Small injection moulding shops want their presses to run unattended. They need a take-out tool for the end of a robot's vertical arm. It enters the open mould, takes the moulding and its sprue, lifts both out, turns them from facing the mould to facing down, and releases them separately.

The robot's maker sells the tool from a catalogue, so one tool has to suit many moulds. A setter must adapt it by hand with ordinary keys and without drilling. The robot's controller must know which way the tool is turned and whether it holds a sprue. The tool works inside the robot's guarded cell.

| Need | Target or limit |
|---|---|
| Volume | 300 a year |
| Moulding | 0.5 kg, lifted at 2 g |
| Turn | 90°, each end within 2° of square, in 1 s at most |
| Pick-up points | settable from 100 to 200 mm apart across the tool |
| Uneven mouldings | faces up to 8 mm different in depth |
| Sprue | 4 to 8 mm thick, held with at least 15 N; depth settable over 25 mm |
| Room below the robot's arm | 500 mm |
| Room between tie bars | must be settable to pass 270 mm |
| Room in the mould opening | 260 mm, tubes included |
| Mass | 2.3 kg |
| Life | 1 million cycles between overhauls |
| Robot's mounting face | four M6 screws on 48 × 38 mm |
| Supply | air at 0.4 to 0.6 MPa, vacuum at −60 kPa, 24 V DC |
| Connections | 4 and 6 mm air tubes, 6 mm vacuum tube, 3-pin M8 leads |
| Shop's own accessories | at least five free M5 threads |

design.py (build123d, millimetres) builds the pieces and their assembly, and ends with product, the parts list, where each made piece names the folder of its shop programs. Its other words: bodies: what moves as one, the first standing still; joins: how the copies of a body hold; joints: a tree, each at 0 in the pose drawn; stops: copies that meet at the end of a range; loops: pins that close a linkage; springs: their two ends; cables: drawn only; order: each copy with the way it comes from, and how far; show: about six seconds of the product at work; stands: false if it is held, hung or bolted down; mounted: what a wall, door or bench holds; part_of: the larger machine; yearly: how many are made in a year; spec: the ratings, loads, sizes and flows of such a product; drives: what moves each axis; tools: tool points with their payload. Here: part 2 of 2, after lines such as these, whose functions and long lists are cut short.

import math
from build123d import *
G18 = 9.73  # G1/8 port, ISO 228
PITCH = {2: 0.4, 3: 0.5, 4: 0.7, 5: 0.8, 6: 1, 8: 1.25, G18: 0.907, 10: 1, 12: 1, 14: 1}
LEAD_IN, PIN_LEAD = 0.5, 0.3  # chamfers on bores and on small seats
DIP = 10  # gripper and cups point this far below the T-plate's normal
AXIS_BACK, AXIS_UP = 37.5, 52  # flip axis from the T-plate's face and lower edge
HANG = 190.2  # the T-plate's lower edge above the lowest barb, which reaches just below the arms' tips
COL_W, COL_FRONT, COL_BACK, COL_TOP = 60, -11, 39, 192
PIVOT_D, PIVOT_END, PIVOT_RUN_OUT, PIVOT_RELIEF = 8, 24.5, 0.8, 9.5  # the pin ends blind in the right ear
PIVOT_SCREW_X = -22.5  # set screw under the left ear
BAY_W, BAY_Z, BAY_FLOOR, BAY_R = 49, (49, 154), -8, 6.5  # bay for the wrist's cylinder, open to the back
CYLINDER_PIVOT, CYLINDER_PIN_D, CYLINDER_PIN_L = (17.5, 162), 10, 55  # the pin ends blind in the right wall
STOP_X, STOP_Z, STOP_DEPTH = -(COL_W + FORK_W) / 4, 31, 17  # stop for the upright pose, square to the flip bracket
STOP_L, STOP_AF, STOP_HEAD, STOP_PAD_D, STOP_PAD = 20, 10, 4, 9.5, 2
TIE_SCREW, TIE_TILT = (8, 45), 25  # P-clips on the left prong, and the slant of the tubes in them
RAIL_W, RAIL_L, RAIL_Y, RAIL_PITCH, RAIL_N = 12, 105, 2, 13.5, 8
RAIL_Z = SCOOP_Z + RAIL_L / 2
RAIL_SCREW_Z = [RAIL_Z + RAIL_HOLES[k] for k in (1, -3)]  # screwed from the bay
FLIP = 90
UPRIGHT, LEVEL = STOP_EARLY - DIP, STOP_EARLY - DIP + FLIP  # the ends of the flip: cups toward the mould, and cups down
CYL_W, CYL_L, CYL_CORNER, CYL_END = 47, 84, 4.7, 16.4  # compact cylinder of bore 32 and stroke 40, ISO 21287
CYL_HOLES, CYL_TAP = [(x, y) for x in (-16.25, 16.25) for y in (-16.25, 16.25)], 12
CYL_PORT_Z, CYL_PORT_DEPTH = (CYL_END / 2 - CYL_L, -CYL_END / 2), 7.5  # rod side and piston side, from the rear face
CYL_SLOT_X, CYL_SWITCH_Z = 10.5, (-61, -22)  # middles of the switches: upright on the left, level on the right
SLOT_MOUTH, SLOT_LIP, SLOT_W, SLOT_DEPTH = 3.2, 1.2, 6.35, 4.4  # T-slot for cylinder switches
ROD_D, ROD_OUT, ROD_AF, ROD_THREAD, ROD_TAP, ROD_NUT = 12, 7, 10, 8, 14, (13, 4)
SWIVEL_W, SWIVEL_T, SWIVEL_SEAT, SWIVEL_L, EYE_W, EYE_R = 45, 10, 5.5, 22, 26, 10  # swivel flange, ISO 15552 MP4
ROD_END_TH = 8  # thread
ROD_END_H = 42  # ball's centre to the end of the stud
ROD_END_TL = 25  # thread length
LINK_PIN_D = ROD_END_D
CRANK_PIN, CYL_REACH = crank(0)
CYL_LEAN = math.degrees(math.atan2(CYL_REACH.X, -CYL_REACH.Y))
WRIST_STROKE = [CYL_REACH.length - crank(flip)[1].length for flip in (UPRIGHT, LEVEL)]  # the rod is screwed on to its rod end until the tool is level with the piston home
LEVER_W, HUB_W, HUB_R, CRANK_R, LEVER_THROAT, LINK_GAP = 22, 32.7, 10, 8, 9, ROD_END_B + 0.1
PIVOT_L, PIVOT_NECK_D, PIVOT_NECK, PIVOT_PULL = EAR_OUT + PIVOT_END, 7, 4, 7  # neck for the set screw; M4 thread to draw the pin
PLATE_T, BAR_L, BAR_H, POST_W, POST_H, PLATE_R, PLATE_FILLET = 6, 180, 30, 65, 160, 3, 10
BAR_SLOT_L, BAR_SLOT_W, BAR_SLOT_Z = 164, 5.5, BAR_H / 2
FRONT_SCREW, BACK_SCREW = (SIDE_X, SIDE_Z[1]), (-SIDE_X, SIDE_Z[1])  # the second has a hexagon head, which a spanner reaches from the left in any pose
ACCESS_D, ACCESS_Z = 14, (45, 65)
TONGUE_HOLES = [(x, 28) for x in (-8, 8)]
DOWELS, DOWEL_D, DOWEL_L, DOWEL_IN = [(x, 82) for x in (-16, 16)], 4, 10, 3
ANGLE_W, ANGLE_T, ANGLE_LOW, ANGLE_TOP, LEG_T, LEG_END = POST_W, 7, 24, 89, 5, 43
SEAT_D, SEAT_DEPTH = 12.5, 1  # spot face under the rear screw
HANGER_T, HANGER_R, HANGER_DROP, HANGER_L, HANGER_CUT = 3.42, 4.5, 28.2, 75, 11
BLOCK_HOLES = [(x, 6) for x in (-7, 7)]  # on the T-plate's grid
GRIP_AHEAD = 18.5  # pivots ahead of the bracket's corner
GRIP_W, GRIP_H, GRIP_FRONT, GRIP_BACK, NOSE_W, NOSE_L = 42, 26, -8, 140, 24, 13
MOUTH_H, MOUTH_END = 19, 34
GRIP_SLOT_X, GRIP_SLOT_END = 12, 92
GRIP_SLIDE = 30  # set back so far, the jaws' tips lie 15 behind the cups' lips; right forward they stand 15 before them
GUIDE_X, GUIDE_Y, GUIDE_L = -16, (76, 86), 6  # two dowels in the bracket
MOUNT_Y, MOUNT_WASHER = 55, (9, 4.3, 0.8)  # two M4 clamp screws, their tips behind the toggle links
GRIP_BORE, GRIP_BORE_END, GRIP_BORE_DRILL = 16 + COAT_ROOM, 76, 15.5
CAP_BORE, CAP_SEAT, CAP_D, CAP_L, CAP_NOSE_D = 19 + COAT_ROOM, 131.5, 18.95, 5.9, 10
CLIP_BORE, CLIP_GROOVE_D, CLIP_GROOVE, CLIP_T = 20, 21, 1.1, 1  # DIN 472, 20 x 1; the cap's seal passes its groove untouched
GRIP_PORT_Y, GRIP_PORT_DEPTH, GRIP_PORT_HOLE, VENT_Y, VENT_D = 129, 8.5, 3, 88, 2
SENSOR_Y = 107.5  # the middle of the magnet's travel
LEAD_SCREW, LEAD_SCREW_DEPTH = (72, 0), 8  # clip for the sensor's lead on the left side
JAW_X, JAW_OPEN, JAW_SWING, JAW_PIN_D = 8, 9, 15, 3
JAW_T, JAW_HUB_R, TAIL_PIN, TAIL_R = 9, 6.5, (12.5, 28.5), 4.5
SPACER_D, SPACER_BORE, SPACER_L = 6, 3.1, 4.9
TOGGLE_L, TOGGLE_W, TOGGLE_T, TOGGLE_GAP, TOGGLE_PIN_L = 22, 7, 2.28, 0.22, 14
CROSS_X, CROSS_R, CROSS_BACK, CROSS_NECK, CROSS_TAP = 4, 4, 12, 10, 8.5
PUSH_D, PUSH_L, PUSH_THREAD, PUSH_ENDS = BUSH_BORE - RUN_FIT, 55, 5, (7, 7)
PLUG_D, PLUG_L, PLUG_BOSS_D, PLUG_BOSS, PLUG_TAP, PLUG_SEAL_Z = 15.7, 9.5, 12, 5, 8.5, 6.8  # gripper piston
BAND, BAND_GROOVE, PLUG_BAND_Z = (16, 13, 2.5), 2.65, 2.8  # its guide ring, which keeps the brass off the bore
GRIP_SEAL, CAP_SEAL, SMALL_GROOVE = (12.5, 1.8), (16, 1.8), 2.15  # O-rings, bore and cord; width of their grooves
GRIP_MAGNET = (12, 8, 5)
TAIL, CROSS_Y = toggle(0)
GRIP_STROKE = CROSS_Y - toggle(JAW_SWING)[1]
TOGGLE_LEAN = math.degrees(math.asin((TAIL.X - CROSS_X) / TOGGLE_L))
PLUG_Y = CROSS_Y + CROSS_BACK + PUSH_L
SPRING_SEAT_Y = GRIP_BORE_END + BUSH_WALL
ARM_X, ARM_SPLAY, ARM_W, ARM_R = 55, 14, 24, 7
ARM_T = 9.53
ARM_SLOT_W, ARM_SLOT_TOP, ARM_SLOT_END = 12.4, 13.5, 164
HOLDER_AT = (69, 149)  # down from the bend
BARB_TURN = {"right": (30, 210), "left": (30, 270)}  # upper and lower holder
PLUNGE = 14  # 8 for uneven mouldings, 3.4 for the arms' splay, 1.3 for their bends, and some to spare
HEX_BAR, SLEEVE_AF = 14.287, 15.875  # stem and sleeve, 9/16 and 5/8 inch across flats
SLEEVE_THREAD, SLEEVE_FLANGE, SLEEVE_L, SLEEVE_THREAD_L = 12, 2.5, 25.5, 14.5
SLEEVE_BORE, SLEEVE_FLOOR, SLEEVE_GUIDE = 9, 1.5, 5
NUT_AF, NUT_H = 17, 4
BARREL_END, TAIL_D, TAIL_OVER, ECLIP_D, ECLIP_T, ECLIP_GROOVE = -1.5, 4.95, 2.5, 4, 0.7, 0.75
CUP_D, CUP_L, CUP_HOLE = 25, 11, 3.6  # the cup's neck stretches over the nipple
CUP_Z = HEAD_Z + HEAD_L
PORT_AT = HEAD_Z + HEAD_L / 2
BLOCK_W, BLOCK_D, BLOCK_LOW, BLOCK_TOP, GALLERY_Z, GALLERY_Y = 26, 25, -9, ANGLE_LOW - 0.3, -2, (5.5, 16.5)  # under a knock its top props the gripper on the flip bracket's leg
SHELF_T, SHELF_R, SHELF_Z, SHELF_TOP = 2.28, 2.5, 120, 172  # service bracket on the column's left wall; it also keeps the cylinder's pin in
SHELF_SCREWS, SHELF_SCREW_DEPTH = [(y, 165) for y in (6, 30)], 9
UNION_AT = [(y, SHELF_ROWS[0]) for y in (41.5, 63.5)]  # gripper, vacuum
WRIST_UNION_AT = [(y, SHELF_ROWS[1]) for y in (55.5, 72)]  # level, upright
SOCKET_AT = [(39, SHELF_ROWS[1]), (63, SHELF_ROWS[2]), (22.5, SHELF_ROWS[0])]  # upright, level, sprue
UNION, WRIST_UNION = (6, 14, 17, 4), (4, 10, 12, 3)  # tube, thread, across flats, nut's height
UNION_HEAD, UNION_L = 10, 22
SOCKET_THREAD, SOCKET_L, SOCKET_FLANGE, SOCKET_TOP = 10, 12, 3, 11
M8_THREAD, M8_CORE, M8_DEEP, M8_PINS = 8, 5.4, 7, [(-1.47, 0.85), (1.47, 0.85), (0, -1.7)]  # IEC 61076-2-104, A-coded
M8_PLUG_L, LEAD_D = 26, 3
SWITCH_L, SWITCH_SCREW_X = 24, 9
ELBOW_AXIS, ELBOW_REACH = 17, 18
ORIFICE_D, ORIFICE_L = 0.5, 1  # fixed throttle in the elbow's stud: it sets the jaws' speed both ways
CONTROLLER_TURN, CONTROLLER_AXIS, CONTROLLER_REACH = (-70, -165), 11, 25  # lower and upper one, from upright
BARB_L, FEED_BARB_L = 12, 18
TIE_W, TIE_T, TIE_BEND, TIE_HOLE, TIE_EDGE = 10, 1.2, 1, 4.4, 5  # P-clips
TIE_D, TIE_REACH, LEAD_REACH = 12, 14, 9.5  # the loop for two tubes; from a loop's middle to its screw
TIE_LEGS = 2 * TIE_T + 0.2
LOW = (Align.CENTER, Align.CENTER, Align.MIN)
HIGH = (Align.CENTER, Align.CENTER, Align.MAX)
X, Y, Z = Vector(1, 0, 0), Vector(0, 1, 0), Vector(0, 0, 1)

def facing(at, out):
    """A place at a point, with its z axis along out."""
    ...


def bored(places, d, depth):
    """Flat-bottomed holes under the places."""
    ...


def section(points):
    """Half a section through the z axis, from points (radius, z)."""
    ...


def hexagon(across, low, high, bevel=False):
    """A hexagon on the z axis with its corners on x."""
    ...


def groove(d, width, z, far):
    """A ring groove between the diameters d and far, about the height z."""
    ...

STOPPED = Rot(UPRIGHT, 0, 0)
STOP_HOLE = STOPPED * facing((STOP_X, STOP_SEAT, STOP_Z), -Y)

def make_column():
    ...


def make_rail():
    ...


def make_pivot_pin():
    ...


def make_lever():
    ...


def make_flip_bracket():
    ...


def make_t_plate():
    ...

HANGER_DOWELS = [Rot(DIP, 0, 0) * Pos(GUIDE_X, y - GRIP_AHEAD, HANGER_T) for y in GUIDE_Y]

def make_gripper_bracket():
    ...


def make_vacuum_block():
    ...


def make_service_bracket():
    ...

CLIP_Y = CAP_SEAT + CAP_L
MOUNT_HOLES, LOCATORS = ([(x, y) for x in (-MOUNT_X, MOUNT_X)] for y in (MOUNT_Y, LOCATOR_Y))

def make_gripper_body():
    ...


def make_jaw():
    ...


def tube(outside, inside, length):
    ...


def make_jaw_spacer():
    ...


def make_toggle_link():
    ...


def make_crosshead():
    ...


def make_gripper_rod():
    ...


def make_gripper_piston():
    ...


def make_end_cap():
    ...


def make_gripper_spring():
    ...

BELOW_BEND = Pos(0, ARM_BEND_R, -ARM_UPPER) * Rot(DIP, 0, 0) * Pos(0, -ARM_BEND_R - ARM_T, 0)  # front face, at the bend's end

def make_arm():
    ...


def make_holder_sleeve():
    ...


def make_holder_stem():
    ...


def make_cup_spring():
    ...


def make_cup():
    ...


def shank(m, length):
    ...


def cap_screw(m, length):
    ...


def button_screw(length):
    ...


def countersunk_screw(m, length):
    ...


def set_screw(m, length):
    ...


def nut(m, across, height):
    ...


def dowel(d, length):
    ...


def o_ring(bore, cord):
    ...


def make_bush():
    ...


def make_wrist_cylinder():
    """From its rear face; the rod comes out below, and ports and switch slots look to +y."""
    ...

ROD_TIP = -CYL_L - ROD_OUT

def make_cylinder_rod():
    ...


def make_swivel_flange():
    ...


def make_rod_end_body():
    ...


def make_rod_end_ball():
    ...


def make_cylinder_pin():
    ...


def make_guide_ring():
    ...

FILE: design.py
def p_clip(d, reach):
    """Its loop of d stands over the origin, and its screw at reach along x."""
    r, bend, end = (d + TIE_T) / 2, TIE_BEND + TIE_T / 2, reach + TIE_EDGE
    centre, upper = r + TIE_T / 2, TIE_LEGS - TIE_T / 2
    fall = math.degrees(math.asin((centre - upper - bend) / (r + bend)))
    knee = (r + bend) * math.cos(math.radians(fall))
    with BuildPart() as clip:
        with BuildLine(Plane.XZ) as band:
            Line((end, TIE_T / 2), (0, TIE_T / 2))
            CenterArc((0, centre), r, -90, -270 - fall)
            CenterArc((knee, upper + bend), bend, 180 - fall, 90 + fall)
            Line((knee, upper), (end, upper))
        with BuildSketch(Plane((end, 0, TIE_T / 2), x_dir=Y, z_dir=-X)):
            Rectangle(TIE_W, TIE_T)
        sweep(path=band.line)
        bored([Pos(reach, 0, TIE_LEGS)], TIE_HOLE, TIE_LEGS)
        fillet(clip.edges().filter_by(Axis.Z).group_by(Axis.X)[-1], 0.4 * TIE_W)
    return clip.part


def make_circlip():
    r = CLIP_GROOVE_D / 2
    with BuildPart() as clip:
        with BuildSketch():
            Circle(r)
            with Locations((0, -0.4)):
                Circle(r - 1.9, mode=Mode.SUBTRACT)
            with Locations((-4.5, -7), (4.5, -7)):
                Circle(2)
                Circle(1, mode=Mode.SUBTRACT)
            Rectangle(5.2, 2 * r, align=(Align.CENTER, Align.MAX), mode=Mode.SUBTRACT)
        extrude(amount=CLIP_T)
    return clip.part


def make_e_clip():
    with BuildPart() as clip:
        with BuildSketch():
            Circle(4.5)
            Circle(ECLIP_D / 2, mode=Mode.SUBTRACT)
            Rectangle(5, 3.34, align=(Align.MIN, Align.CENTER), mode=Mode.SUBTRACT)
        extrude(amount=ECLIP_T)
    return clip.part


def hexagon_screw(m, length, across, head):
    with BuildPart() as screw:
        hexagon(across, 0, head, bevel=True)
        shank(m, length)
    return screw.part


def make_stop_pad():
    with BuildPart() as pad:
        with Locations((0, 0, STOP_HEAD)):
            Cylinder(STOP_PAD_D / 2, STOP_PAD, align=LOW)
    return pad.part


def barb(hose, across, length, bore):
    """An M5 hose barb on its sealing washer."""
    r, tip = hose / 2, length - 3
    with BuildPart() as fitting:
        hexagon(across, 1, 4, bevel=True)
        Cylinder(across / 2 + 0.25, 1, align=LOW)
        shank(5, 3.5)
        revolve(section([(0, 4), (r, 4), (r, tip), (r + 0.5, tip), (r, length), (0, length)]), Axis.Z)
        Cylinder(bore / 2, 3 * length, mode=Mode.SUBTRACT)
    return fitting.part


def make_elbow():
    out = facing((0, 0, ELBOW_AXIS), X)
    with BuildPart() as elbow:
        with BuildSketch(Plane.XY.offset(ELBOW_AXIS)):  # socket for the tube
            with BuildLine():
                Polyline((-1.5, 5.5), (4.5, 5.5), (4.5, 6.4), (ELBOW_REACH, 6.4), (ELBOW_REACH, 0), (-5.5, 0), (-5.5, 1.5))
                RadiusArc((-5.5, 1.5), (-1.5, 5.5), 4)
            make_face()
        revolve(axis=Axis((0, 0, ELBOW_AXIS), X))
        hexagon(13, 0, 5, bevel=True)
        shank(G18, 6)
        Cylinder(4.2, ELBOW_AXIS, align=LOW)
        bored([Pos(0, 0, ELBOW_AXIS + 2.5)], 4.2, ELBOW_AXIS + 2.5)
        bored([Pos(0, 0, 0)], ORIFICE_D, ORIFICE_L)
        bored([Pos(0, 0, -ORIFICE_L)], 4.2, ELBOW_AXIS)
        bored([out * Pos(0, 0, ELBOW_REACH)], 3.8, ELBOW_REACH)
        bored([out * Pos(0, 0, ELBOW_REACH)], 6.1, 14)
    return elbow.part


def make_speed_controller():
    out = facing((0, 0, CONTROLLER_AXIS), X)
    with BuildPart() as valve:
        Cylinder(7, 17, align=LOW)
        hexagon(13, 17, 21, bevel=True)
        shank(G18, 5)
        Cylinder(3, 22, align=LOW)  # needle
        with Locations((0, 0, 22)):
            Box(6, 1, 1, align=HIGH, mode=Mode.SUBTRACT)
        with Locations(out):
            Cylinder(5, CONTROLLER_REACH, align=LOW)
        bored([Pos(0, 0, CONTROLLER_AXIS + 2)], 4, 25)
        bored([out * Pos(0, 0, CONTROLLER_REACH)], 2.6, CONTROLLER_REACH)
        bored([out * Pos(0, 0, CONTROLLER_REACH)], 4.1, 13)
    return valve.part


def union(hose, m, across, height):
    with BuildPart() as fitting:
        hexagon(across, 0, height, bevel=True)
        Cylinder(m / 2 - 0.5, UNION_HEAD, align=LOW)
        shank(m, UNION_L)
        bored([Pos(0, 0, UNION_HEAD)], 0.7 * hose, UNION_HEAD + UNION_L)
        bored([Pos(0, 0, UNION_HEAD), facing((0, 0, -UNION_L), -Z)], hose + 0.1, 14)
    return fitting.part


def m8_pins(mouth):
    """The hollow of a plug's screw under a place, with its three pins."""
    bored([mouth], M8_CORE + 0.1, M8_DEEP)
    with Locations(*[mouth * Pos(x, y, -M8_DEEP) for x, y in M8_PINS]):
        Cylinder(0.45, M8_DEEP - 2, align=LOW)


def make_socket():
    """A feed-through: contacts for a switch's plug below, pins for the host's lead above."""
    with BuildPart() as socket:
        Cylinder(SOCKET_THREAD / 2, SOCKET_L, align=HIGH)
        Cylinder(6.5, SOCKET_FLANGE, align=LOW)
        Cylinder(M8_THREAD / 2, SOCKET_TOP, align=LOW)
        m8_pins(Pos(0, 0, SOCKET_TOP))
        groove(M8_CORE, M8_DEEP, M8_DEEP / 2 - SOCKET_L, M8_THREAD)  # takes the plug's screw
        bored([facing((x, y, -SOCKET_L), -Z) for x, y in M8_PINS], 1, M8_DEEP)
    return socket.part


def make_switch_plug():
    with BuildPart() as plug:
        revolve(section([(0, M8_DEEP), (M8_THREAD / 2, M8_DEEP), (M8_THREAD / 2, -1), (5, -1), (5, -8), (4.5, -8), (4.5, -18), (2.5, -M8_PLUG_L), (0, -M8_PLUG_L)]), Axis.Z)
        m8_pins(Pos(0, 0, M8_DEEP))
    return plug.part


def make_slot_switch():
    with BuildPart() as switch:
        with Locations((0, 0, -SLOT_LIP)):
            Box(SWITCH_L, SLOT_W - 0.25, SLOT_DEPTH - SLOT_LIP - 0.2, align=HIGH)
            Box(SWITCH_L, SLOT_MOUTH - 0.2, SLOT_LIP, align=LOW)
        bored([Pos(-SWITCH_SCREW_X, 0, 0)], 2, SLOT_DEPTH)
    return switch.part


# ================================================================ places
PLATE = Pos(0, 0, HANG)
WRIST = PLATE * Pos(0, AXIS_BACK, AXIS_UP)
HANGER = PLATE * Pos(0, PLATE_T, -HANGER_DROP)
GRIP = HANGER * Rot(DIP, 0, 0) * Pos(0, -GRIP_AHEAD, -GRIP_H / 2)
BLOCK = PLATE * Pos(0, PLATE_T + HANGER_T, 0)
SHELF = WRIST * Pos(-COL_W / 2, 0, SHELF_Z) * Rot(0, 0, 90)
SWIVEL = WRIST * Pos(0, *CYLINDER_PIVOT) * Rot(CYL_LEAN, 0, 0)
CYLINDER = SWIVEL * Pos(0, 0, -SWIVEL_L)
ROD = CYLINDER * Pos(0, 0, -WRIST_STROKE[1])
ROD_END = SWIVEL * Pos(0, 0, -CYL_REACH.length) * Rot(180, 0, 90)
SIDES = {"right": 1, "left": -1}
ARMS = {side: PLATE * Pos(way * ARM_X, 0, BAR_SLOT_Z) * Rot(0, -way * ARM_SPLAY, 0) for side, way in SIDES.items()}
CUPS = [(side, level) for level in (0, 1) for side in SIDES]  # the two upper ones come first
HOLDERS = [ARMS[side] * BELOW_BEND * Pos(0, 0, -HOLDER_AT[level]) * Rot(90, 0, 0) for side, level in CUPS]
STEMS = [holder * Rot(0, 0, BARB_TURN[side][level] - 90) for holder, (side, level) in zip(HOLDERS, CUPS)]
CUP_BARBS = [stem * facing((0, HEX_BAR / 2, PORT_AT), Y) for stem in STEMS]
BLOCK_BARBS = [BLOCK * facing((SIDES[side] * BLOCK_W / 2, GALLERY_Y[level], GALLERY_Z), X * SIDES[side]) for side, level in CUPS]
FEED_BARB = BLOCK * facing((0, BLOCK_D, GALLERY_Z), Y)
HALVES = [GRIP, GRIP * Rot(0, 180, 0)]  # the left jaw is the right one turned over
ELBOW = GRIP * Plane((-GRIP_W / 2, GRIP_PORT_Y, 0), x_dir=Y, z_dir=-X).location
UNIONS, WRIST_UNIONS, SOCKETS = ([SHELF * Pos(*point, SHELF_T) for point in points] for points in (UNION_AT, WRIST_UNION_AT, SOCKET_AT))
PLUGS = [socket * Pos(0, 0, -SOCKET_L) for socket in SOCKETS]
CONTROLLERS = [CYLINDER * Plane((0, CYL_W / 2, z), x_dir=Z.rotate(Axis.Y, turn), z_dir=Y).location for z, turn in zip(CYL_PORT_Z, CONTROLLER_TURN)]
SWITCHES = [CYLINDER * Plane((x, CYL_W / 2, z), x_dir=Z, z_dir=Y).location for x, z in zip((-CYL_SLOT_X, CYL_SLOT_X), CYL_SWITCH_Z)]
SENSOR = GRIP * Plane((-GRIP_SLOT_X, SENSOR_Y, -GRIP_H / 2), x_dir=Y, z_dir=-Z).location
STOP = WRIST * STOPPED * facing((STOP_X, PLATE_T + ANGLE_T - AXIS_BACK + STOP_HEAD + STOP_PAD, STOP_Z), -Y)
CLIP_SCREWS = [WRIST * Plane((-COL_W / 2, *TIE_SCREW), x_dir=-Y.rotate(Axis.X, -TIE_TILT), z_dir=-X).location, GRIP * Plane((-GRIP_W / 2, *LEAD_SCREW), x_dir=-Z, z_dir=-X).location]
TIE = CLIP_SCREWS[0] * Pos(-TIE_REACH, 0, 0)
LEAD_CLIPS = [screw * Pos(LEAD_REACH, 0, z) * Rot(0, 0, 180) for screw, z in zip(CLIP_SCREWS, (TIE_LEGS, 0))]  # the first lies on the tubes' clip


def along_gripper(y):
    """A place on the gripper's axis, its z pointing backward."""
    return GRIP * facing((0, y, 0), Y)


if __name__ == "__main__":
    m4, bush, small_washer, washer = button_screw(8), make_bush(), tube(*MOUNT_WASHER), tube(10, 5.3, 1)
    switch, clip_heads = make_slot_switch(), [place * Pos(LEAD_REACH, 0, TIE_LEGS) for place in LEAD_CLIPS]
    toggle_z = JAW_T / 2 + TOGGLE_GAP
    jaw, toggle_link, spacer, arm = make_jaw(), make_toggle_link(), make_jaw_spacer(), make_arm()
    sleeve, stem, cup_spring, hose_barb = make_holder_sleeve(), make_holder_stem(), make_cup_spring(), barb(2.5, 7, BARB_L, 1.6)
    behind_plate = lambda x, z, gap: PLATE * facing((x, PLATE_T + gap, z), Y)

    assembly = Compound(children=[
        WRIST * make_column(),  # Column-1
        WRIST * Pos((COL_W + RAIL_W) / 2, RAIL_Y, RAIL_Z) * make_rail(),  # Rail-1
        *[WRIST * facing((BAY_W / 2, RAIL_Y, z), -X) * countersunk_screw(5, 16) for z in RAIL_SCREW_Z],  # Rail screw
        CYLINDER * make_wrist_cylinder(),  # Wrist cylinder-1
        ROD * make_cylinder_rod(),  # Cylinder rod-1
        CYLINDER * make_swivel_flange(),  # Swivel flange-1
        *[CYLINDER * Pos(x, y, SWIVEL_SEAT) * cap_screw(6, 16) for x, y in CYL_HOLES],  # Flange screw
        WRIST * facing((CYLINDER_PIN_L + PIN_LEAD - COL_W / 2, *CYLINDER_PIVOT), -X) * make_cylinder_pin(),  # Cylinder pin-1
        ROD * Pos(0, 0, ROD_TIP - ROD_NUT[1]) * nut(ROD_THREAD, *ROD_NUT),  # Rod nut-1
        ROD_END * make_rod_end_body(),  # Rod end-1
        ROD_END * make_rod_end_ball(),  # Rod end ball-1
        WRIST * facing((-LEVER_W / 2, *CRANK_PIN), X) * dowel(LINK_PIN_D, LEVER_W),  # Link pin-1
        WRIST * make_lever(),  # Lever-1
        *[WRIST * facing(X * way * HUB_W / 2, X * way) * bush for way in (1, -1)],  # Pivot bush
        WRIST * facing((PIVOT_END, 0, 0), -X) * make_pivot_pin(),  # Pivot pin-1
        WRIST * facing((PIVOT_SCREW_X, 0, -PIVOT_NECK_D / 2 - 5), -Z) * set_screw(4, 5),  # Pivot screw-1
        *[place * make_speed_controller() for place in CONTROLLERS],  # Speed controller
        *[place * switch for place in SWITCHES],  # Reed switch
        SENSOR * switch,  # Sprue sensor-1
        *[place * Pos(-SWITCH_SCREW_X, 0, 4 - SLOT_DEPTH) * set_screw(2, 4) for place in (*SWITCHES, SENSOR)],  # Switch screw
        SHELF * make_service_bracket(),  # Service bracket-1
        *[WRIST * facing((-COL_W / 2 - SHELF_T, y, z), -X) * button_screw(10) for y, z in SHELF_SCREWS],  # Service screw
        *[place * union(*UNION) for place in UNIONS],  # Bulkhead union
        *[place * Pos(0, 0, -SHELF_T - UNION[3]) * nut(*UNION[1:]) for place in UNIONS],  # Union nut
        *[place * union(*WRIST_UNION) for place in WRIST_UNIONS],  # Wrist union
        *[place * Pos(0, 0, -SHELF_T - WRIST_UNION[3]) * nut(*WRIST_UNION[1:]) for place in WRIST_UNIONS],  # Wrist union nut
        *[place * make_socket() for place in SOCKETS],  # Signal socket
        *[place * Pos(0, 0, -SHELF_T - 2.5) * nut(SOCKET_THREAD, 12, 2.5) for place in SOCKETS],  # Socket nut
        *[place * make_switch_plug() for place in PLUGS],  # Switch plug
        TIE * p_clip(TIE_D, TIE_REACH),  # P-clip-1
        *[place * p_clip(LEAD_D, LEAD_REACH) for place in LEAD_CLIPS],  # Lead clip
        *[place * small_washer for place in clip_heads],  # Clip washer
        clip_heads[0] * Pos(0, 0, MOUNT_WASHER[2]) * button_screw(16),  # Clip screw-1
        clip_heads[1] * Pos(0, 0, MOUNT_WASHER[2]) * button_screw(10),  # Lead clip screw-1
        STOP * hexagon_screw(6, STOP_L, STOP_AF, STOP_HEAD),  # Stop screw-1
        STOP * make_stop_pad(),  # Stop pad-1
        WRIST * STOP_HOLE * nut(6, 10, 3),  # Lock nut-1
        PLATE * make_flip_bracket(),  # Flip bracket-1
        *[PLATE * facing((0, PLATE_T, z), -Y) * countersunk_screw(5, 16) for z in ACCESS_Z],  # Lever screw
        *[behind_plate(x, z, -DOWEL_IN) * dowel(DOWEL_D, DOWEL_L) for x, z in DOWELS],  # Plate dowel
        PLATE * make_t_plate(),  # T-plate-1
        PLATE * facing((FRONT_SCREW[0], 0, FRONT_SCREW[1]), -Y) * cap_screw(6, 12),  # Plate screw-1
        behind_plate(*BACK_SCREW, ANGLE_T - SEAT_DEPTH) * hexagon_screw(6, 12, 10, 4),  # Rear plate screw-1
        HANGER * make_gripper_bracket(),  # Gripper bracket-1
        *[behind_plate(x, z, HANGER_T) * m4 for x, z in TONGUE_HOLES],  # Tongue screw
        *[GRIP * Pos(x, y, GRIP_H / 2 + HANGER_T) * small_washer for x, y in MOUNT_HOLES],  # Gripper washer
        *[GRIP * Pos(x, y, GRIP_H / 2 + HANGER_T + MOUNT_WASHER[2]) * hexagon_screw(4, 10, 7, 2.8) for x, y in MOUNT_HOLES],  # Gripper screw
        *[HANGER * place * Pos(0, 0, -GUIDE_L) * dowel(DOWEL_D, GUIDE_L) for place in HANGER_DOWELS],  # Guide dowel
        BLOCK * make_vacuum_block(),  # Vacuum block-1
        *[PLATE * facing((x, PLATE_T, z), -Y) * countersunk_screw(3, 10) for x, z in BLOCK_HOLES],  # Block screw
        FEED_BARB * barb(4, 8, FEED_BARB_L, 2.5),  # Feed barb-1
        GRIP * make_gripper_body(),  # Gripper body-1
        along_gripper(GRIP_BORE_END) * bush,  # Guide bush-1
        along_gripper(SPRING_SEAT_Y) * make_gripper_spring(),  # Gripper spring-1
        along_gripper(PLUG_Y) * make_gripper_piston(),  # Gripper piston-1
        along_gripper(PLUG_Y + PLUG_SEAL_Z) * o_ring(*GRIP_SEAL),  # Piston seal-1
        along_gripper(PLUG_Y + PLUG_BAND_Z - BAND[2] / 2) * make_guide_ring(),  # Guide ring-1
        along_gripper(PLUG_Y - GRIP_MAGNET[2]) * tube(*GRIP_MAGNET),  # Gripper magnet-1
        along_gripper(PLUG_Y - PUSH_L) * make_gripper_rod(),  # Gripper rod-1
        along_gripper(CAP_SEAT) * make_end_cap(),  # End cap-1
        along_gripper(CAP_SEAT + CAP_L / 2) * o_ring(*CAP_SEAL),  # Cap seal-1
        along_gripper(CLIP_Y) * make_circlip(),  # Circlip-1
        ELBOW * make_elbow(),  # Elbow-1
        GRIP * Pos(0, CROSS_Y, 0) * make_crosshead(),  # Crosshead-1
        *[half * Pos(JAW_X, 0, 0) * Rot(0, 0, JAW_OPEN) * jaw for half in HALVES],  # Jaw
        *[half * Pos(CROSS_X, CROSS_Y, z) * Rot(0, 0, TOGGLE_LEAN - 90) * toggle_link for half in HALVES for z in (toggle_z, -toggle_z - TOGGLE_T)],  # Toggle link
        *[half * Pos(x, y, -TOGGLE_PIN_L / 2) * dowel(JAW_PIN_D, TOGGLE_PIN_L) for half in HALVES for x, y in ((CROSS_X, CROSS_Y), (TAIL.X, TAIL.Y))],  # Toggle pin
        *[half * Pos(JAW_X, 0, z) * spacer for half in HALVES for z in (MOUTH_H / 2 - SPACER_L, -MOUTH_H / 2)],  # Jaw spacer
        *[half * Pos(JAW_X, 0, -GRIP_H / 2) * dowel(JAW_PIN_D, GRIP_H) for half in HALVES],  # Jaw pin
        *[place * arm for place in ARMS.values()],  # Arm
        *[place * facing((0, PLATE_T, 0), Y) * washer for place in ARMS.values()],  # Arm washer
        ARMS["right"] * facing((0, PLATE_T + 1, 0), Y) * cap_screw(5, 20),  # Right arm screw-1
        ARMS["left"] * facing((0, PLATE_T + 1, 0), Y) * cap_screw(5, 16),  # Left arm screw-1
        *[place * sleeve for place in HOLDERS],  # Holder sleeve
        *[place * Pos(0, 0, -ARM_T - NUT_H) * nut(SLEEVE_THREAD, NUT_AF, NUT_H) for place in HOLDERS],  # Holder nut
        *[place * Pos(0, 0, SLEEVE_FLOOR - SLEEVE_L) * cup_spring for place in HOLDERS],  # Cup spring
        *[place * stem for place in STEMS],  # Holder stem
        *[place * Pos(0, 0, -SLEEVE_L - ECLIP_T) * make_e_clip() for place in HOLDERS],  # Stem clip
        *[place * hose_barb for place in CUP_BARBS + BLOCK_BARBS],  # Barb
        *[place * Pos(0, 0, CUP_Z) * make_cup() for place in STEMS],  # Vacuum cup
    ])


# ================================================================ the product
def at(place, *point):
    """A point of a place, in the product's frame."""
    return list((place * Pos(*point)).position) if point else list(place.position)


def way(place, direction=Z):
    """A direction of a place, in the product's frame."""
    return list((place * Pos(direction)).position - place.position)


def copies(name, *numbers):
    return [f"{name}-{n}" for n in numbers]


def thread(m, start, end, male=True, pitch=None):
    return {"male": male, "d": m, "pitch": pitch or PITCH[m], "from": [0, 0, start], "to": [0, 0, end]}


def tapped_at(m, start, end):
    return {**thread(m, 0, 0, False), "from": list(start), "to": list(end)}


def made(folder, material, finish, **more):
    return {"folder": folder, "material": material, "finish": finish, **more}


def bought(name, material, finish, grams, *threads, **more):
    return {"bought": name, "material": material, "finish": finish, "grams": grams, **({"threads": list(threads)} if threads else {}), **more}


def rod_threads(m, length, ends):
    return [thread(m, -ends[0], -1.5), thread(m, length + 1.5, length + ends[1])]


def put(names, direction=None, travel=0):
    step = {"put": [names] if isinstance(names, str) else names}
    return {**step, "from": list(direction), "travel": travel} if travel else step


def group(name, *steps):
    return {"group": name, "steps": list(steps)}


ALLOY, BRASS, STAINLESS = "aluminium 6061-T6", "brass C360", "stainless steel 303"
ANODISED, GREY, CHAMPAGNE, PALE_BRASS = "#9a9fb2 anodised aluminium", "#8c8d8e anodised aluminium", "#c2b8ac anodised aluminium", "#bdb996 brass"
BUSH = bought("flanged composite bush 8 x 10 x 9.5, flange 15", "mild steel strip with sintered bronze and PTFE lining", "tin-plated steel", 2.75)
WRIST_CYLINDER = "compact air cylinder 32 x 40, ISO 21287, double-acting, magnetic piston, elastic end cushions, inside thread M8, 483 N at 6 bar"
ROD_END_NAME = "rod end M8, male, right-hand, bore 8, 10 kN"
SWITCH_THREAD = tapped_at(2, (-SWITCH_SCREW_X, 0, 0), (-SWITCH_SCREW_X, 0, 0.2 - SLOT_DEPTH))

PIECES = {
    "Column": made("column", ALLOY, ANODISED),
    "Rail": made("rail", ALLOY, ANODISED),
    "Lever": made("lever", ALLOY, ANODISED),
    "Flip bracket": made("flip_bracket", ALLOY, "#aab2c6 anodised aluminium"),
    "Pivot pin": made("pivot_pin", STAINLESS, "ground steel"),
    "T-plate": made("t_plate", "aluminium 7075-T6", GREY),
    "Gripper bracket": made("gripper_bracket", "aluminium 5052-H32", CHAMPAGNE),
    "Service bracket": made("service_bracket", "aluminium 5052-H32", ANODISED),
    "Vacuum block": made("vacuum_block", ALLOY, ANODISED),
    "Gripper body": made("gripper_body", ALLOY, ANODISED),
    "Gripper piston": made("gripper_piston", BRASS, "brass", threads=[thread(PUSH_THREAD, 0, PLUG_TAP, False)]),
    "Gripper rod": made("gripper_rod", STAINLESS, "ground steel", threads=rod_threads(PUSH_THREAD, PUSH_L, PUSH_ENDS)),
    "Gripper spring": made("gripper_spring", "spring steel", "spring steel"),
    "End cap": made("end_cap", ALLOY, "aluminium"),
    "Crosshead": made("crosshead", "steel C45", "blackened steel", threads=[tapped_at(PUSH_THREAD, (0, CROSS_BACK, 0), (0, CROSS_BACK - CROSS_TAP, 0))]),
    "Jaw": made("jaw", "alloy steel 42CrMo4", "#9a9fb2 nickel"),
    "Jaw spacer": made("jaw_spacer", "phosphor bronze", "bronze"),
    "Toggle link": made("toggle_link", "stainless steel 304", "stainless steel"),
    "Arm": made("arm", "aluminium 5052-H32", ANODISED),
    "Holder sleeve": made("holder_sleeve", BRASS, PALE_BRASS),
    "Holder stem": made("holder_stem", BRASS, PALE_BRASS),
    "Cup spring": made("cup_spring", "spring steel", "spring steel"),
    "Rail screw": {"bought": "ISO10642 M5x16"},
    "Flange screw": {"bought": "ISO4762 M6x16"},
    "Right arm screw": {"bought": "ISO4762 M5x20", "finish": "zinc steel"},  # its tip stands 3.5 proud of the arm's face
    "Left arm screw": {"bought": "ISO4762 M5x16", "finish": "zinc steel"},
    "Plate screw": {"bought": "ISO4762 M6x12", "finish": "zinc steel"},
    "Rear plate screw": {"bought": "ISO4017 M6x12", "finish": "zinc steel"},
    "Gripper screw": {"bought": "ISO4017 M4x10", "finish": "zinc steel"},
    "Tongue screw": {"bought": "ISO7380 M4x8", "finish": "zinc steel"},
    "Service screw": {"bought": "ISO7380 M4x10", "finish": "zinc steel"},
    "Clip screw": {"bought": "ISO7380 M4x16", "finish": "zinc steel"},
    "Lead clip screw": {"bought": "ISO7380 M4x10", "finish": "zinc steel"},
    "Lever screw": {"bought": "ISO10642 M5x16", "finish": "blackened steel"},
    "Block screw": {"bought": "ISO10642 M3x10"},
    "Pivot screw": {"bought": "ISO4026 M4x5"},
    "Switch screw": {"bought": "ISO4026 M2x4"},
    "Stop screw": {"bought": "ISO4017 M6x20", "finish": "zinc steel"},
    "Lock nut": {"bought": "ISO4035 M6"},
    "Rod nut": {"bought": "ISO4035 M8"},
    "Arm washer": {"bought": "ISO7089 M5"},
    "Gripper washer": {"bought": "ISO7089 M4"},
    "Clip washer": {"bought": "ISO7089 M4"},
    "Stem clip": {"bought": "DIN6799 4"},
    "Plate dowel": {"bought": "ISO2338 4x10"},
    "Guide dowel": {"bought": "ISO2338 4x6"},
    "Wrist cylinder": bought(WRIST_CYLINDER, "aluminium", "aluminium", 320,
                             *[tapped_at(6, (x, y, 0), (x, y, -CYL_TAP)) for x, y in CYL_HOLES], *[tapped_at(G18, (0, CYL_W / 2, z), (0, CYL_W / 2 - CYL_PORT_DEPTH, z)) for z in CYL_PORT_Z]),
    "Cylinder rod": bought(WRIST_CYLINDER, "stainless steel", "stainless steel", 65, thread(ROD_THREAD, ROD_TIP, ROD_TIP + ROD_TAP, False)),
    "Swivel flange": bought("swivel flange for a cylinder of bore 32, ISO 15552 MP4, with lined eye 10", "aluminium", "aluminium", 71),
    "Rod end": bought(ROD_END_NAME, "zinc steel", "zinc steel", 21.7, thread(ROD_END_TH, -ROD_END_H, ROD_END_TL - ROD_END_H)),
    "Rod end ball": bought(ROD_END_NAME, "bearing steel", "chrome", 10.3),
    "Cylinder pin": bought("hardened dowel pin 10 m6 x 55 with M6 drawing thread, steel, ISO 8735", "hardened steel, 60 HRC", "ground steel", 31),
    "Link pin": bought("hardened dowel pin 8 m6 x 22, steel, ISO 8734", "hardened steel, 60 HRC", "ground steel", 8.6),
    "Jaw pin": bought("hardened dowel pin 3 m6 x 26, steel, ISO 8734", "hardened steel, 60 HRC", "blackened steel", 1.4),
    "Toggle pin": bought("hardened dowel pin 3 m6 x 14, steel, ISO 8734", "hardened steel, 60 HRC", "ground steel", 0.8),
    "Piston seal": {"bought": "ORING 12.5x1.8", "material": "rubber NBR"},  # fitted with pneumatic grease, like bore, guide ring and rod
    "Guide ring": bought("split piston guide ring 16 x 13 x 2.5, PTFE compound", "PTFE", "brown plastic", 0.4, flexible=True),
    "Cap seal": {"bought": "ORING 16x1.8", "material": "rubber NBR"},
    "Pivot bush": BUSH,
    "Guide bush": BUSH,
    "Circlip": bought("bore circlip DIN 472 20 x 1, groove 21 x 1.1", "spring steel", "blackened spring steel", 0.87, flexible=True),
    "Gripper magnet": bought("ring magnet 12 x 8 x 5, magnetised along, neodymium", "neodymium magnet", "nickel", 2.4),
    "Holder nut": bought("hex lock nut M12x1, 17 across flats, 4 high", "brass", PALE_BRASS, 4.6, thread(SLEEVE_THREAD, 0, NUT_H, False)),
    "Vacuum cup": bought("push-on vacuum suction cup 25 mm, flat, silicone, 16 N", "silicone", "#3c3c3c rubber", 2.2),
    "Barb": bought("hose barb fitting M5 with sealing washer, 4 x 2.5 tube, straight, brass", "brass", "#6f6c55 brass", 1.9, thread(5, 0, -3.5)),
    "Feed barb": bought("hose barb fitting M5 with sealing washer, 6 x 4 tube, straight, brass", "brass", "brass", 3.2, thread(5, 0, -3.5)),
    "Elbow": bought(f"all-metal swivel elbow G1/8 for 6 mm push-in tube, with fixed orifice {ORIFICE_D}, 10 bar", "brass", "#9a9fb2 nickel", 13, thread(G18, 0, -6)),
    "Speed controller": bought("meter-out speed controller elbow G1/8, 4 mm tube, swivelling, 10 bar", "brass", "nickel", 22, thread(G18, 0, -5)),
    "Bulkhead union": bought("push-in bulkhead union, 6 mm tube, M14 x 1, 10 bar", "brass", "nickel", 22, thread(UNION[1], 0, -UNION_L)),
    "Union nut": bought("hex lock nut M14x1, 17 across flats, 4 high", "brass", "nickel", 3.2, thread(UNION[1], 0, UNION[3], False)),
    "Wrist union": bought("push-in bulkhead union, 4 mm tube, M10 x 1, 10 bar", "brass", "nickel", 10, thread(WRIST_UNION[1], 0, -UNION_L)),
    "Wrist union nut": bought("hex lock nut M10x1, 12 across flats, 3 high", "brass", "nickel", 1.2, thread(WRIST_UNION[1], 0, WRIST_UNION[3], False)),
    "Stop pad": bought("urethane bumper disc 9.5 x 2, 90 Shore A", "polyurethane rubber", "black rubber", 0.2),
    "P-clip": bought("nylon P-clip 12 mm, 10 wide, M4, black", "pa6", "black plastic", 0.95, flexible=True),
    "Lead clip": bought("nylon P-clip 3 mm, 10 wide, M4, black", "pa6", "black plastic", 0.5, flexible=True),
    "Reed switch": bought("cylinder reed switch for T-slot, two-wire, 24 V DC 40 mA, with 3 mm lead", "PA6", "black plastic", 2, SWITCH_THREAD),
    "Sprue sensor": bought("magnetic position sensor for T-slot with a taught window, hysteresis 0.2 mm, three-wire PNP, 24 V DC 15 mA, with 3 mm lead", "PA6", "black plastic", 2, SWITCH_THREAD),
    "Switch plug": bought("M8 plug, A-coded, 3 pins, straight, moulded on the switch's lead, 60 V 3 A", "PA6", "black plastic", 4, thread(M8_THREAD, 0, M8_DEEP, pitch=1)),
    "Signal socket": bought("M8 panel feed-through, A-coded, 3 poles, socket to pins, 60 V 3 A", "brass", "nickel", 8,
                            thread(SOCKET_THREAD, -SOCKET_L, 0, pitch=0.75), thread(M8_THREAD, -SOCKET_L, M8_DEEP - SOCKET_L, False, pitch=1)),
    "Socket nut": bought("panel nut M10x0.75, 12 across flats, 2.5 high", "brass", "nickel", 1, thread(SOCKET_THREAD, 0, 2.5, False, pitch=0.75)),
}

CUP_NAMES = [f"{('upper', 'lower')[level]} {side}" for side, level in CUPS]

CUP_COPIES = copies("Vacuum cup", 1, 2, 3, 4)
NUMBERED_CUPS = list(enumerate(zip(CUP_NAMES, HOLDERS, CUPS), 1))
NUMBERED_SIDES = list(enumerate(SIDES, 1))

BODIES = {
    "column": ["Column-1"],
    "wrist cylinder": ["Wrist cylinder-1", "Swivel flange-1", *copies("Flange screw", 1, 2, 3, 4), *[f"{name}-{n}" for name in ("Speed controller", "Reed switch", "Switch screw") for n in (1, 2)]],
    "wrist piston": ["Cylinder rod-1", "Rod nut-1", "Rod end-1"],
    "tool": ["Lever-1", "Link pin-1", "Rod end ball-1", "Flip bracket-1", "T-plate-1", "Plate screw-1", "Rear plate screw-1", "Gripper bracket-1", "Vacuum block-1", "Feed barb-1",
             *copies("Barb", 5, 6, 7, 8), *[f"{name}-{n}" for name in ("Pivot bush", "Lever screw", "Plate dowel", "Guide dowel", "Tongue screw", "Block screw") for n in (1, 2)]],
    "gripper": ["Gripper body-1", "Guide bush-1", "Gripper spring-1", "End cap-1", "Cap seal-1", "Circlip-1", "Elbow-1", "Sprue sensor-1", "Switch screw-3",
                "Lead clip-2", "Clip washer-2", "Lead clip screw-1", *copies("Jaw spacer", 1, 2, 3, 4), *[f"{name}-{n}" for name in ("Gripper screw", "Gripper washer", "Jaw pin") for n in (1, 2)]],
    "gripper piston": ["Gripper piston-1", "Piston seal-1", "Guide ring-1", "Gripper magnet-1", "Gripper rod-1", "Crosshead-1"],
    **{f"{side} jaw": [f"Jaw-{n}"] for n, side in NUMBERED_SIDES},
    **{f"{side} toggle": copies("Toggle link", 2 * n - 1, 2 * n) + copies("Toggle pin", 2 * n - 1, 2 * n) for n, side in NUMBERED_SIDES},
    **{f"{side} arm": [f"Arm-{n}", f"Arm washer-{n}", f"{side.capitalize()} arm screw-1"] for n, side in NUMBERED_SIDES},
    **{f"{name} holder": [f"Holder sleeve-{n}", f"Holder nut-{n}", f"Cup spring-{n}"] for n, (name, _, _) in NUMBERED_CUPS},
    **{f"{name} plunger": [f"Holder stem-{n}", f"Stem clip-{n}", f"Barb-{n}", CUP_COPIES[n - 1]] for n, (name, _, _) in NUMBERED_CUPS},
}

ARM_SLIDE = (POST_W / 2 + 5 - ARM_X, (BAR_SLOT_L - 5) / 2 - ARM_X)  # from the gripper bracket to the slot's end
ARM_SWIVEL = (-30, 60)
HOLDER_GAP = HOLDER_AT[1] - HOLDER_AT[0] - CUP_D  # until the two cups of an arm meet
HOLDER_TOP = 4.5  # where the nut meets the bend; with its nut eased a holder also slides on round it
HOLDER_SLIDE = [(HOLDER_TOP - HOLDER_AT[0], HOLDER_GAP), (-HOLDER_GAP, ARM_SLOT_END - HOLDER_AT[1] - SLEEVE_THREAD / 2)]

JOINTS = [
    {"name": "flip", "type": "hinge", "on": "column", "moves": "tool", "at": at(WRIST), "axis": list(X), "range": [UPRIGHT, LEVEL]},
    {"name": "cylinder swing", "type": "hinge", "on": "column", "moves": "wrist cylinder", "at": at(SWIVEL), "axis": list(X)},
    {"name": "wrist stroke", "type": "slide", "on": "wrist cylinder", "moves": "wrist piston", "at": at(CYLINDER, 0, 0, -CYL_L), "axis": way(CYLINDER), "range": WRIST_STROKE},
    {"name": "gripper setting", "type": "slide", "on": "tool", "moves": "gripper", "at": at(GRIP, 0, MOUNT_Y, GRIP_H / 2), "axis": way(GRIP, Y), "range": [0, GRIP_SLIDE],
     "holds_by": ["Gripper body-1", "Gripper bracket-1"]},
    {"name": "grip", "type": "slide", "on": "gripper", "moves": "gripper piston", "at": at(GRIP, 0, PLUG_Y, 0), "axis": way(GRIP, -Y), "range": [0, GRIP_STROKE]},
    *[{"name": f"{side} jaw", "type": "hinge", "on": "gripper", "moves": f"{side} jaw", "at": at(half, JAW_X, 0, 0), "axis": way(half, -Z), "range": [0, JAW_SWING]} for side, half in zip(SIDES, HALVES)],
    *[{"name": f"{side} toggle", "type": "hinge", "on": f"{side} jaw", "moves": f"{side} toggle", "at": at(half, *TAIL), "axis": way(half)} for side, half in zip(SIDES, HALVES)],
    *[{"name": f"{side} arm", "type": "turn-slide", "on": "tool", "moves": f"{side} arm", "at": at(ARMS[side]), "axis": list(X * SIDES[side]), "about": list(Y * -SIDES[side]),
       "range": {"slide": ARM_SLIDE, "turn": ARM_SWIVEL}, "holds_by": [f"Arm-{n}", "T-plate-1"]} for n, side in NUMBERED_SIDES],
    *[{"name": f"{name} holder", "type": "slide", "on": f"{side} arm", "moves": f"{name} holder", "at": at(place), "axis": way(place, -Y), "range": HOLDER_SLIDE[level],
       "holds_by": [f"Holder nut-{n}", f"Arm-{list(SIDES).index(side) + 1}"]} for n, (name, place, (side, level)) in NUMBERED_CUPS],
    # A plunger is round and can also turn as far as its tube lets it
    *[{"name": f"{name} plunger", "type": "slide", "on": f"{name} holder", "moves": f"{name} plunger", "at": at(place), "axis": way(place, -Z), "range": [0, PLUNGE]} for _, (name, place, _) in NUMBERED_CUPS],
]

BACKWARD, UPWARD, GRIP_X = way(GRIP, Y), way(GRIP), way(GRIP, X)


def toggle_steps(n):
    """One jaw with its pair of links, pinned to the crosshead."""
    half = HALVES[n - 1]
    return [put(f"Jaw-{n}", way(half, X), 20), put(f"Toggle link-{2 * n}", way(half, -Z), 10),
            put(copies("Toggle pin", 2 * n - 1, 2 * n), way(half), 20), put(f"Toggle link-{2 * n - 1}", way(half), 10)]


def holder_steps(n):
    """A sprung holder, built on the bench and clamped in the arm."""
    place = HOLDERS[n - 1]
    return [group(f"holder {n}", put(f"Holder sleeve-{n}"), put(f"Cup spring-{n}", way(place), 30), put(f"Holder stem-{n}", way(place), 35),
                  put(f"Stem clip-{n}", way(place, -X), 10), put(f"Barb-{n}", way(CUP_BARBS[n - 1]), 10), put(CUP_COPIES[n - 1], way(place), 10)),
            put(f"@holder {n}", way(place), 30), put(f"Holder nut-{n}", way(place, -Z), 20)]


def arm_steps(n, side):
    return [group(f"{side} arm", put(f"Arm-{n}"), *holder_steps(n), *holder_steps(n + 2)), put(f"@{side} arm", -Y, 40),
            put(f"Arm washer-{n}", Y, 10), put(f"{side.capitalize()} arm screw-1", Y, 25)]


PANEL_ORDER = [*[("Bulkhead union", "Union nut", n) for n in (2, 1)], *[("Wrist union", "Wrist union nut", n) for n in (1, 2)], *[("Signal socket", "Socket nut", n) for n in (1, 2, 3)]]
ORDER = [
    put("Column-1"), put("Rail-1", X, 10), put(copies("Rail screw", 1, 2), -X, 75),
    group("wrist drive",
          put(["Wrist cylinder-1", "Cylinder rod-1"]), put("Swivel flange-1", way(CYLINDER), 10), put(copies("Flange screw", 1, 2, 3, 4), way(CYLINDER), 25),
          put(copies("Reed switch", 1, 2), way(CYLINDER, -Z), 80), put(copies("Switch screw", 1, 2), way(CYLINDER, Y), 10), put(copies("Speed controller", 1, 2), way(CYLINDER, Y), 15),
          group("lever", put(["Rod end-1", "Rod end ball-1"]), put("Rod nut-1", way(CYLINDER), 25), put("Lever-1", -Y, 30), put("Link pin-1", X, 25),
                put("Pivot bush-1", X, 10), put("Pivot bush-2", -X, 10)),
          put("@lever", way(CYLINDER, -Z), 20)),
    put("@wrist drive", Y, 70), put("Cylinder pin-1", -X, 60), put("Pivot pin-1", -X, 60), put("Pivot screw-1", -Z, 10),
    group("upright stop", put("Stop screw-1"), put("Stop pad-1", way(STOP), 10), put("Lock nut-1", way(STOP, -Z), 25)), put("@upright stop", way(STOP), 25),
    group("service bracket", put("Service bracket-1"),
          *[step for fitting, lock_nut, n in PANEL_ORDER for step in (put(f"{fitting}-{n}", Z, 30), put(f"{lock_nut}-{n}", -Z, 25))]),
    put("@service bracket", -X, 10), put(copies("Service screw", 1, 2), -X, 15),
    group("tool",
          put("Gripper body-1"), put("Guide bush-1", BACKWARD, 75), put("Gripper spring-1", BACKWARD, 65),
          group("toggle", put("Crosshead-1"), *toggle_steps(1), *toggle_steps(2)), put("@toggle", way(GRIP, -Y), 75),
          put(copies("Jaw spacer", 1, 2), GRIP_X, 20), put(copies("Jaw spacer", 3, 4), way(GRIP, -X), 20), put(copies("Jaw pin", 1, 2), UPWARD, 30),
          group("gripper piston", put("Gripper rod-1"), put("Gripper magnet-1", BACKWARD, 15), put("Gripper piston-1", BACKWARD, 10),
                put("Guide ring-1", BACKWARD, 15), put("Piston seal-1", BACKWARD, 15)),
          put("@gripper piston", BACKWARD, 90),
          group("end cap", put("End cap-1"), put("Cap seal-1", way(GRIP, -Y), 10)), put("@end cap", BACKWARD, 15), put("Circlip-1", BACKWARD, 10),
          put("Elbow-1", way(GRIP, -X), 15), put("Sprue sensor-1", BACKWARD, 50), put("Switch screw-3", way(GRIP, -Z), 10),
          put("Lead clip-2", -X, 10), put("Clip washer-2", -X, 10), put("Lead clip screw-1", -X, 15),
          group("gripper bracket", put("Gripper bracket-1"), put(copies("Guide dowel", 1, 2), UPWARD, 10)),
          put("@gripper bracket", UPWARD, 10), put(copies("Gripper washer", 1, 2), UPWARD, 10), put(copies("Gripper screw", 1, 2), UPWARD, 15),
          group("vacuum block", put("Vacuum block-1"), put(copies("Barb", 5, 7), X, 10), put(copies("Barb", 6, 8), -X, 10), put("Feed barb-1", Y, 10)),
          put("@vacuum block", Z, 60), put(copies("Block screw", 1, 2), -Y, 15),
          put("T-plate-1", -Y, 10), put(copies("Tongue screw", 1, 2), Y, 15),
          group("flip bracket", put("Flip bracket-1"), put(copies("Plate dowel", 1, 2), -Y, 15)),
          put("@flip bracket", Y, 20), put("Plate screw-1", -Y, 15), put("Rear plate screw-1", Y, 15),
          *arm_steps(1, "right"), *arm_steps(2, "left")),
    put("@tool", -Y, 150), put(copies("Lever screw", 1, 2), -Y, 25),
    put("P-clip-1", -X, 10), put("Lead clip-1", -X, 10), put("Clip washer-1", -X, 10), put("Clip screw-1", -X, 20), put(copies("Switch plug", 1, 2, 3), -Z, 10),
]


def via(body, place, point, direction):
    """A point of a tube or lead, with its direction there."""
    return [body, at(place, *point), way(place, Vector(direction).normalized())]


def line(d, finish, *through):
    return {"d": d, "finish": finish, "through": list(through)}


def cup_tube(n):
    """From the vacuum block, behind the arm and round its edge to a holder's barb."""
    (side, level), name, holder, out = CUPS[n], CUP_NAMES[n], HOLDERS[n], SIDES[CUPS[n][0]]
    turn = BARB_TURN[side][level]
    radial, behind = X.rotate(Axis.Z, turn), -ARM_T - 5 - 5 * level
    approach = {30: [((-7, 38, behind), (0.3, -1, 0)), ((14, 19, behind), (1, 0, 0.2))],
                210: [((-15, 30, behind), (0, -1, 0)), ((-22, -2, behind + 5), (-0.4, -1, 0.5))],
                270: [((-15, 30, behind), (0, -1, 0)), ((-11, -16, behind + 3), (0.5, -1, 0.4))]}[turn]
    return line(4, TUBING,
                via("tool", BLOCK_BARBS[n], (0, 0, BARB_L), Z),
                via(f"{side} arm", ARMS[side] * BELOW_BEND, (-12, -behind, -5), (0, 0, -1) if out > 0 else (-0.2, 0, -1)),
                *[via(f"{name} holder", holder, point, direction) for point, direction in approach],
                via(f"{name} plunger", holder, radial * (HEX_BAR / 2 + BARB_L + 14) + Z * (PORT_AT - 14), Z),
                via(f"{name} plunger", CUP_BARBS[n], (0, 0, BARB_L), -Z))


TUBING, LEAD = "#d9dde6 plastic", "grey rubber"
LEAD_IN_SLOT = -SLOT_LIP - LEAD_D / 2
TUBE_R, LEAD_R, LOOP_TILT = 21, 10, 30  # bends of the 6 mm tubes and of the sensor's lead; the gripper's loop slants away from the service bracket


def bend_into(body, place, end, heading, inward, radius, angle):
    """A bend that ends in a point with that heading; its centre lies inward of the end."""
    angles = [math.radians(back) for back in range(angle, -1, -45)]
    return [via(body, place, Vector(end) + (inward * (1 - math.cos(a)) - heading * math.sin(a)) * radius, heading * math.cos(a) - inward * math.sin(a)) for a in angles]


def through_clip(body, place, aside, d, onward):
    """In at one side of a P-clip's loop of d, and out at the other."""
    return [via(body, place, (aside, onward * end * TIE_W / 2, TIE_T + d / 2), Y * onward) for end in (-1, 1)]


def below(place, length):
    return via("column", place, (0, 0, -length), -Z)


def into_controller(n):
    return via("wrist cylinder", CONTROLLERS[n], (CONTROLLER_REACH, 0, CONTROLLER_AXIS), -X)


def into_switch(n):
    """Into the lower end of a wrist switch's slot, and along it to the switch."""
    return [via("wrist cylinder", SWITCHES[n], (x, 0, LEAD_IN_SLOT), X) for x in (-CYL_L - CYL_SWITCH_Z[n] - LEAD_D, -SWITCH_L / 2)]


# Tubes and leads; every line of the host ends on the service bracket
# Air, 0.4 to 0.6 MPa from the host's valves: a 5/2 double-solenoid valve feeds the wrist's cylinder through the two small unions and
#   the speed controllers (lower one: tool level); a 3/2 valve feeds the gripper through the front large union and the elbow's orifice.
# Vacuum, -60 kPa from the host's ejector: rear large union, feed barb, vacuum block, four tubes, four holders.
# 24 V DC, 0.12 A from three fused sensor inputs of the host, each by an ordinary M8 lead on to the pins of a feed-through:
#   pin 1 is +24 V, pin 3 is 0 V, pin 4 the signal. The reed switches "tool upright" (1) and "tool level" (2) lie between pins 1 and 4.
#   The sprue sensor (3) takes all three. Its window is taught to end 0.7 short of the piston's stroke and 1 short of its rest,
#   so "sprue held" is off with the jaws shut on nothing and with the jaws open. On a stop the host's valves stay as they are.
# The tool's two tubes are held by one P-clip, then cross the flip axis along it, left of the column, so that they mostly twist.
# The sensor's lead has a clip of its own on each side of the axis.
CABLES = [
    line(4, TUBING, below(WRIST_UNIONS[0], UNION_L), via("column", WRIST, (-48, 59, 76), (1, -0.1, -0.4)), into_controller(0)),
    line(4, TUBING, below(WRIST_UNIONS[1], UNION_L), via("column", WRIST, (-33, 62, 87), (1, -0.4, 0.4)), into_controller(1)),
    line(6, TUBING, below(UNIONS[0], UNION_L), *through_clip("column", TIE, 3, TIE_D, -1), via("column", WRIST, (-51, 5, 15), (-1, -0.1, -0.5)),
         via("tool", WRIST, (-85, 33, -9), (-0.3, 1, -0.8)), via("gripper", WRIST, (-86, 48, -70), (0.2, 0.7, -1)),
         *bend_into("gripper", ELBOW, (ELBOW_REACH, 0, ELBOW_AXIS), -X, Z.rotate(Axis.X, -LOOP_TILT), TUBE_R, 180)),
    line(6, TUBING, below(UNIONS[1], UNION_L), via("column", WRIST, (-40, 40, 62), (0.2, -0.4, -1)), *through_clip("column", TIE, -3, TIE_D, -1),
         via("column", WRIST, (-52, 15, 5), (-1, 0, -0.4)), via("tool", WRIST, (-82, 29, -33), (0.3, 1, -1)),
         *bend_into("tool", BLOCK, (0, BLOCK_D + FEED_BARB_L, GALLERY_Z), -Y, -X, TUBE_R, 90)),
    *[cup_tube(n) for n in range(4)],
    line(LEAD_D, LEAD, below(PLUGS[0], M8_PLUG_L), via("column", WRIST, (-50, 43, 59), (0.8, 0, -1)), via("column", WRIST, (-29, 43, 42), (1, 0, -0.3)), *into_switch(0)),
    line(LEAD_D, LEAD, below(PLUGS[1], M8_PLUG_L), via("column", WRIST, (-49, 56, 61), (1, -0.2, -0.6)), via("column", WRIST, (-10, 47, 41), (1, -0.3, -0.1)), *into_switch(1)),
    line(LEAD_D, LEAD, below(PLUGS[2], M8_PLUG_L), *through_clip("column", LEAD_CLIPS[0], 0, LEAD_D, 1),
         via("column", WRIST, (-36, -6, 16), (0, 0.1, -1)), via("tool", WRIST, (-37, 1, -21), (0, 0.2, -1)), via("gripper", WRIST, (-35, -3, -78), (0.4, 0.3, -1)),
         *through_clip("gripper", LEAD_CLIPS[1], 0, LEAD_D, 1), *bend_into("gripper", GRIP, (-GRIP_SLOT_X, GRIP_BACK + 2, -GRIP_H / 2 - LEAD_IN_SLOT), -Y, -X, LEAD_R, 180),
         via("gripper", SENSOR, (SWITCH_L / 2, 0, LEAD_IN_SLOT), -X)),
]

SPREAD = {**{f"{side} arm.{motion}": value for side in SIDES for motion, value in (("slide", 15), ("turn", 20))}, **{f"upper {side} holder": -35 for side in SIDES}}
PRESSED = {f"{name} plunger": 6 for name in CUP_NAMES}
RELEASED = dict.fromkeys(PRESSED, 0)

product = {
    "name": "Take-out tool with flip wrist, four vacuum cups and a sprue gripper",
    "yearly": 300,
    "part_of": "take-out robot of an injection moulding machine",  # wrist and jaws can pinch: they work inside the host's guarded cell
    "stands": False,
    "mounted": ["Column-1"],
    "pieces": PIECES,
    "bodies": BODIES,
    # The gripper rod's threads, the set screws and all screws that are no setting go in with medium threadlocker, which is not listed
    "joins": [
        ["Link pin-1", "Lever-1", "press"], ["Guide bush-1", "Gripper body-1", "press"], ["Circlip-1", "Gripper body-1", "snap"], ["Gripper magnet-1", "Gripper piston-1", "glue"],
        *[[f"{name}-{n}", host, "press"] for name, host in (("Pivot bush", "Lever-1"), ("Plate dowel", "Flip bracket-1"), ("Guide dowel", "Gripper bracket-1"), ("Jaw pin", "Gripper body-1")) for n in (1, 2)],
        *[[f"Toggle pin-{first + a}", f"Toggle link-{first + b}", "press"] for first in (1, 3) for a in (0, 1) for b in (0, 1)],
        ["Stop pad-1", "Stop screw-1", "glue"],
        *[[cup, f"Holder stem-{n}", "snap"] for n, cup in enumerate(CUP_COPIES, 1)],
    ],
    "joints": JOINTS,
    "loops": [
        {"between": ["tool", "wrist piston"], "at": at(ROD_END), "axis": list(X)},
        *[{"between": [f"{side} toggle", "gripper piston"], "at": at(half, CROSS_X, CROSS_Y, 0), "axis": way(half)} for side, half in zip(SIDES, HALVES)],
    ],
    "stops": [
        {"joint": "flip", "at": UPRIGHT, "between": ["Flip bracket-1", "Stop pad-1"]},
        {"joint": "wrist stroke", "at": WRIST_STROKE[1], "between": ["Cylinder rod-1", "Wrist cylinder-1"]},
        *[{"joint": "gripper setting", "at": end, "between": [f"Guide dowel-{n}", "Gripper body-1"]} for end, n in ((0, 2), (GRIP_SLIDE, 1))],
        {"joint": "grip", "at": 0, "between": ["Gripper piston-1", "End cap-1"]},
        {"joint": "grip", "at": GRIP_STROKE, "between": ["Jaw-1", "Jaw-2"]},
        *[{"joint": f"{name} plunger", "at": end, "between": [f"{piece}-{n}", f"Holder sleeve-{n}"]} for n, (name, _, _) in NUMBERED_CUPS for end, piece in ((0, "Stem clip"), (PLUNGE, "Holder stem"))],
    ],
    "springs": [
        {"copy": "Gripper spring-1", "from": ["gripper", at(GRIP, 0, SPRING_SEAT_Y, 0)], "to": ["gripper piston", at(GRIP, 0, PLUG_Y, 0)]},
        *[{"copy": f"Cup spring-{n}", "from": [f"{name} holder", at(place, 0, 0, SLEEVE_FLOOR - SLEEVE_L)], "to": [f"{name} plunger", at(place, 0, 0, BARREL_END)]} for n, (name, place, _) in NUMBERED_CUPS],
    ],
    # Gripper: 100 N less 35 N of spring when shut. Peaks are at 0.6 MPa.
    "drives": [
        {"joint": "wrist stroke", "by": ["Wrist cylinder-1", "Cylinder rod-1"], "rated": 346, "peak": 415, "speed": 50},
        {"joint": "grip", "by": ["Gripper body-1", "Gripper piston-1"], "rated": 65, "peak": 85, "speed": 100},
    ],
    "tools": [{"on": "T-plate-1", "at": [sum(at(place, 0, 0, CUP_Z + CUP_L)[k] for place in HOLDERS) / 4 for k in range(3)], "payload_kg": 0.5}],
    "cables": CABLES,
    "order": ORDER,
    "show": [
        {"move": SPREAD, "seconds": 0.8},
        {"move": {**dict.fromkeys(SPREAD, 0), "gripper setting": 26, "wrist stroke": WRIST_STROKE[0]}, "seconds": 0.9},
        {"move": PRESSED, "seconds": 0.6},
        {"move": {"grip": GRIP_STROKE}, "seconds": 0.5},
        {"move": RELEASED, "seconds": 0.6},
        {"move": {"wrist stroke": WRIST_STROKE[1]}, "seconds": 1.2},
        {"move": {"grip": 0}, "seconds": 0.5},
        {"move": {"wrist stroke": 0, "gripper setting": 0}, "seconds": 1.2},
    ],
    "spec": {
        "grams": 2300,
        "volts": 24,
        "loads": [{"in": "Wrist cylinder-1", "bar": 6}, {"in": "Gripper body-1", "bar": 6}],
        "work": [  # both outputs are torques, in N mm; the wrist's is tool and payload lifted at 2 g
            {"drive": "wrist stroke", "by": "fluid", "out": "flip", "travel": FLIP, "newtons": 5600, "rated": 346},
            {"drive": "grip", "by": "fluid", "out": "right jaw", "travel": JAW_SWING, "newtons": 600, "rated": 100},
        ],
        "flows": [
            *[{"of": "air", "bar": 6, "in": at(place, CONTROLLER_REACH - 2, 0, CONTROLLER_AXIS), "out": at(place, 0, 0, 1 - CYL_PORT_DEPTH), "bore": 2} for place in CONTROLLERS],
            {"of": "air", "bar": 6, "in": at(ELBOW, ELBOW_REACH - 2, 0, ELBOW_AXIS), "out": at(GRIP, 7.2, GRIP_PORT_Y, 0), "bore": ORIFICE_D},
            # The last two are vacuum, 0.6 bar below the outside air
            {"of": "air", "bar": 0.6, "in": at(BLOCK_BARBS[0], 0, 0, BARB_L - 1), "out": at(FEED_BARB, 0, 0, FEED_BARB_L - 1), "bore": 1.5},
            {"of": "air", "bar": 0.6, "in": at(STEMS[2], 0, 0, CUP_Z + CUP_L - 3), "out": at(CUP_BARBS[2], 0, 0, BARB_L - 1), "bore": 1.5},
        ],
    },
}
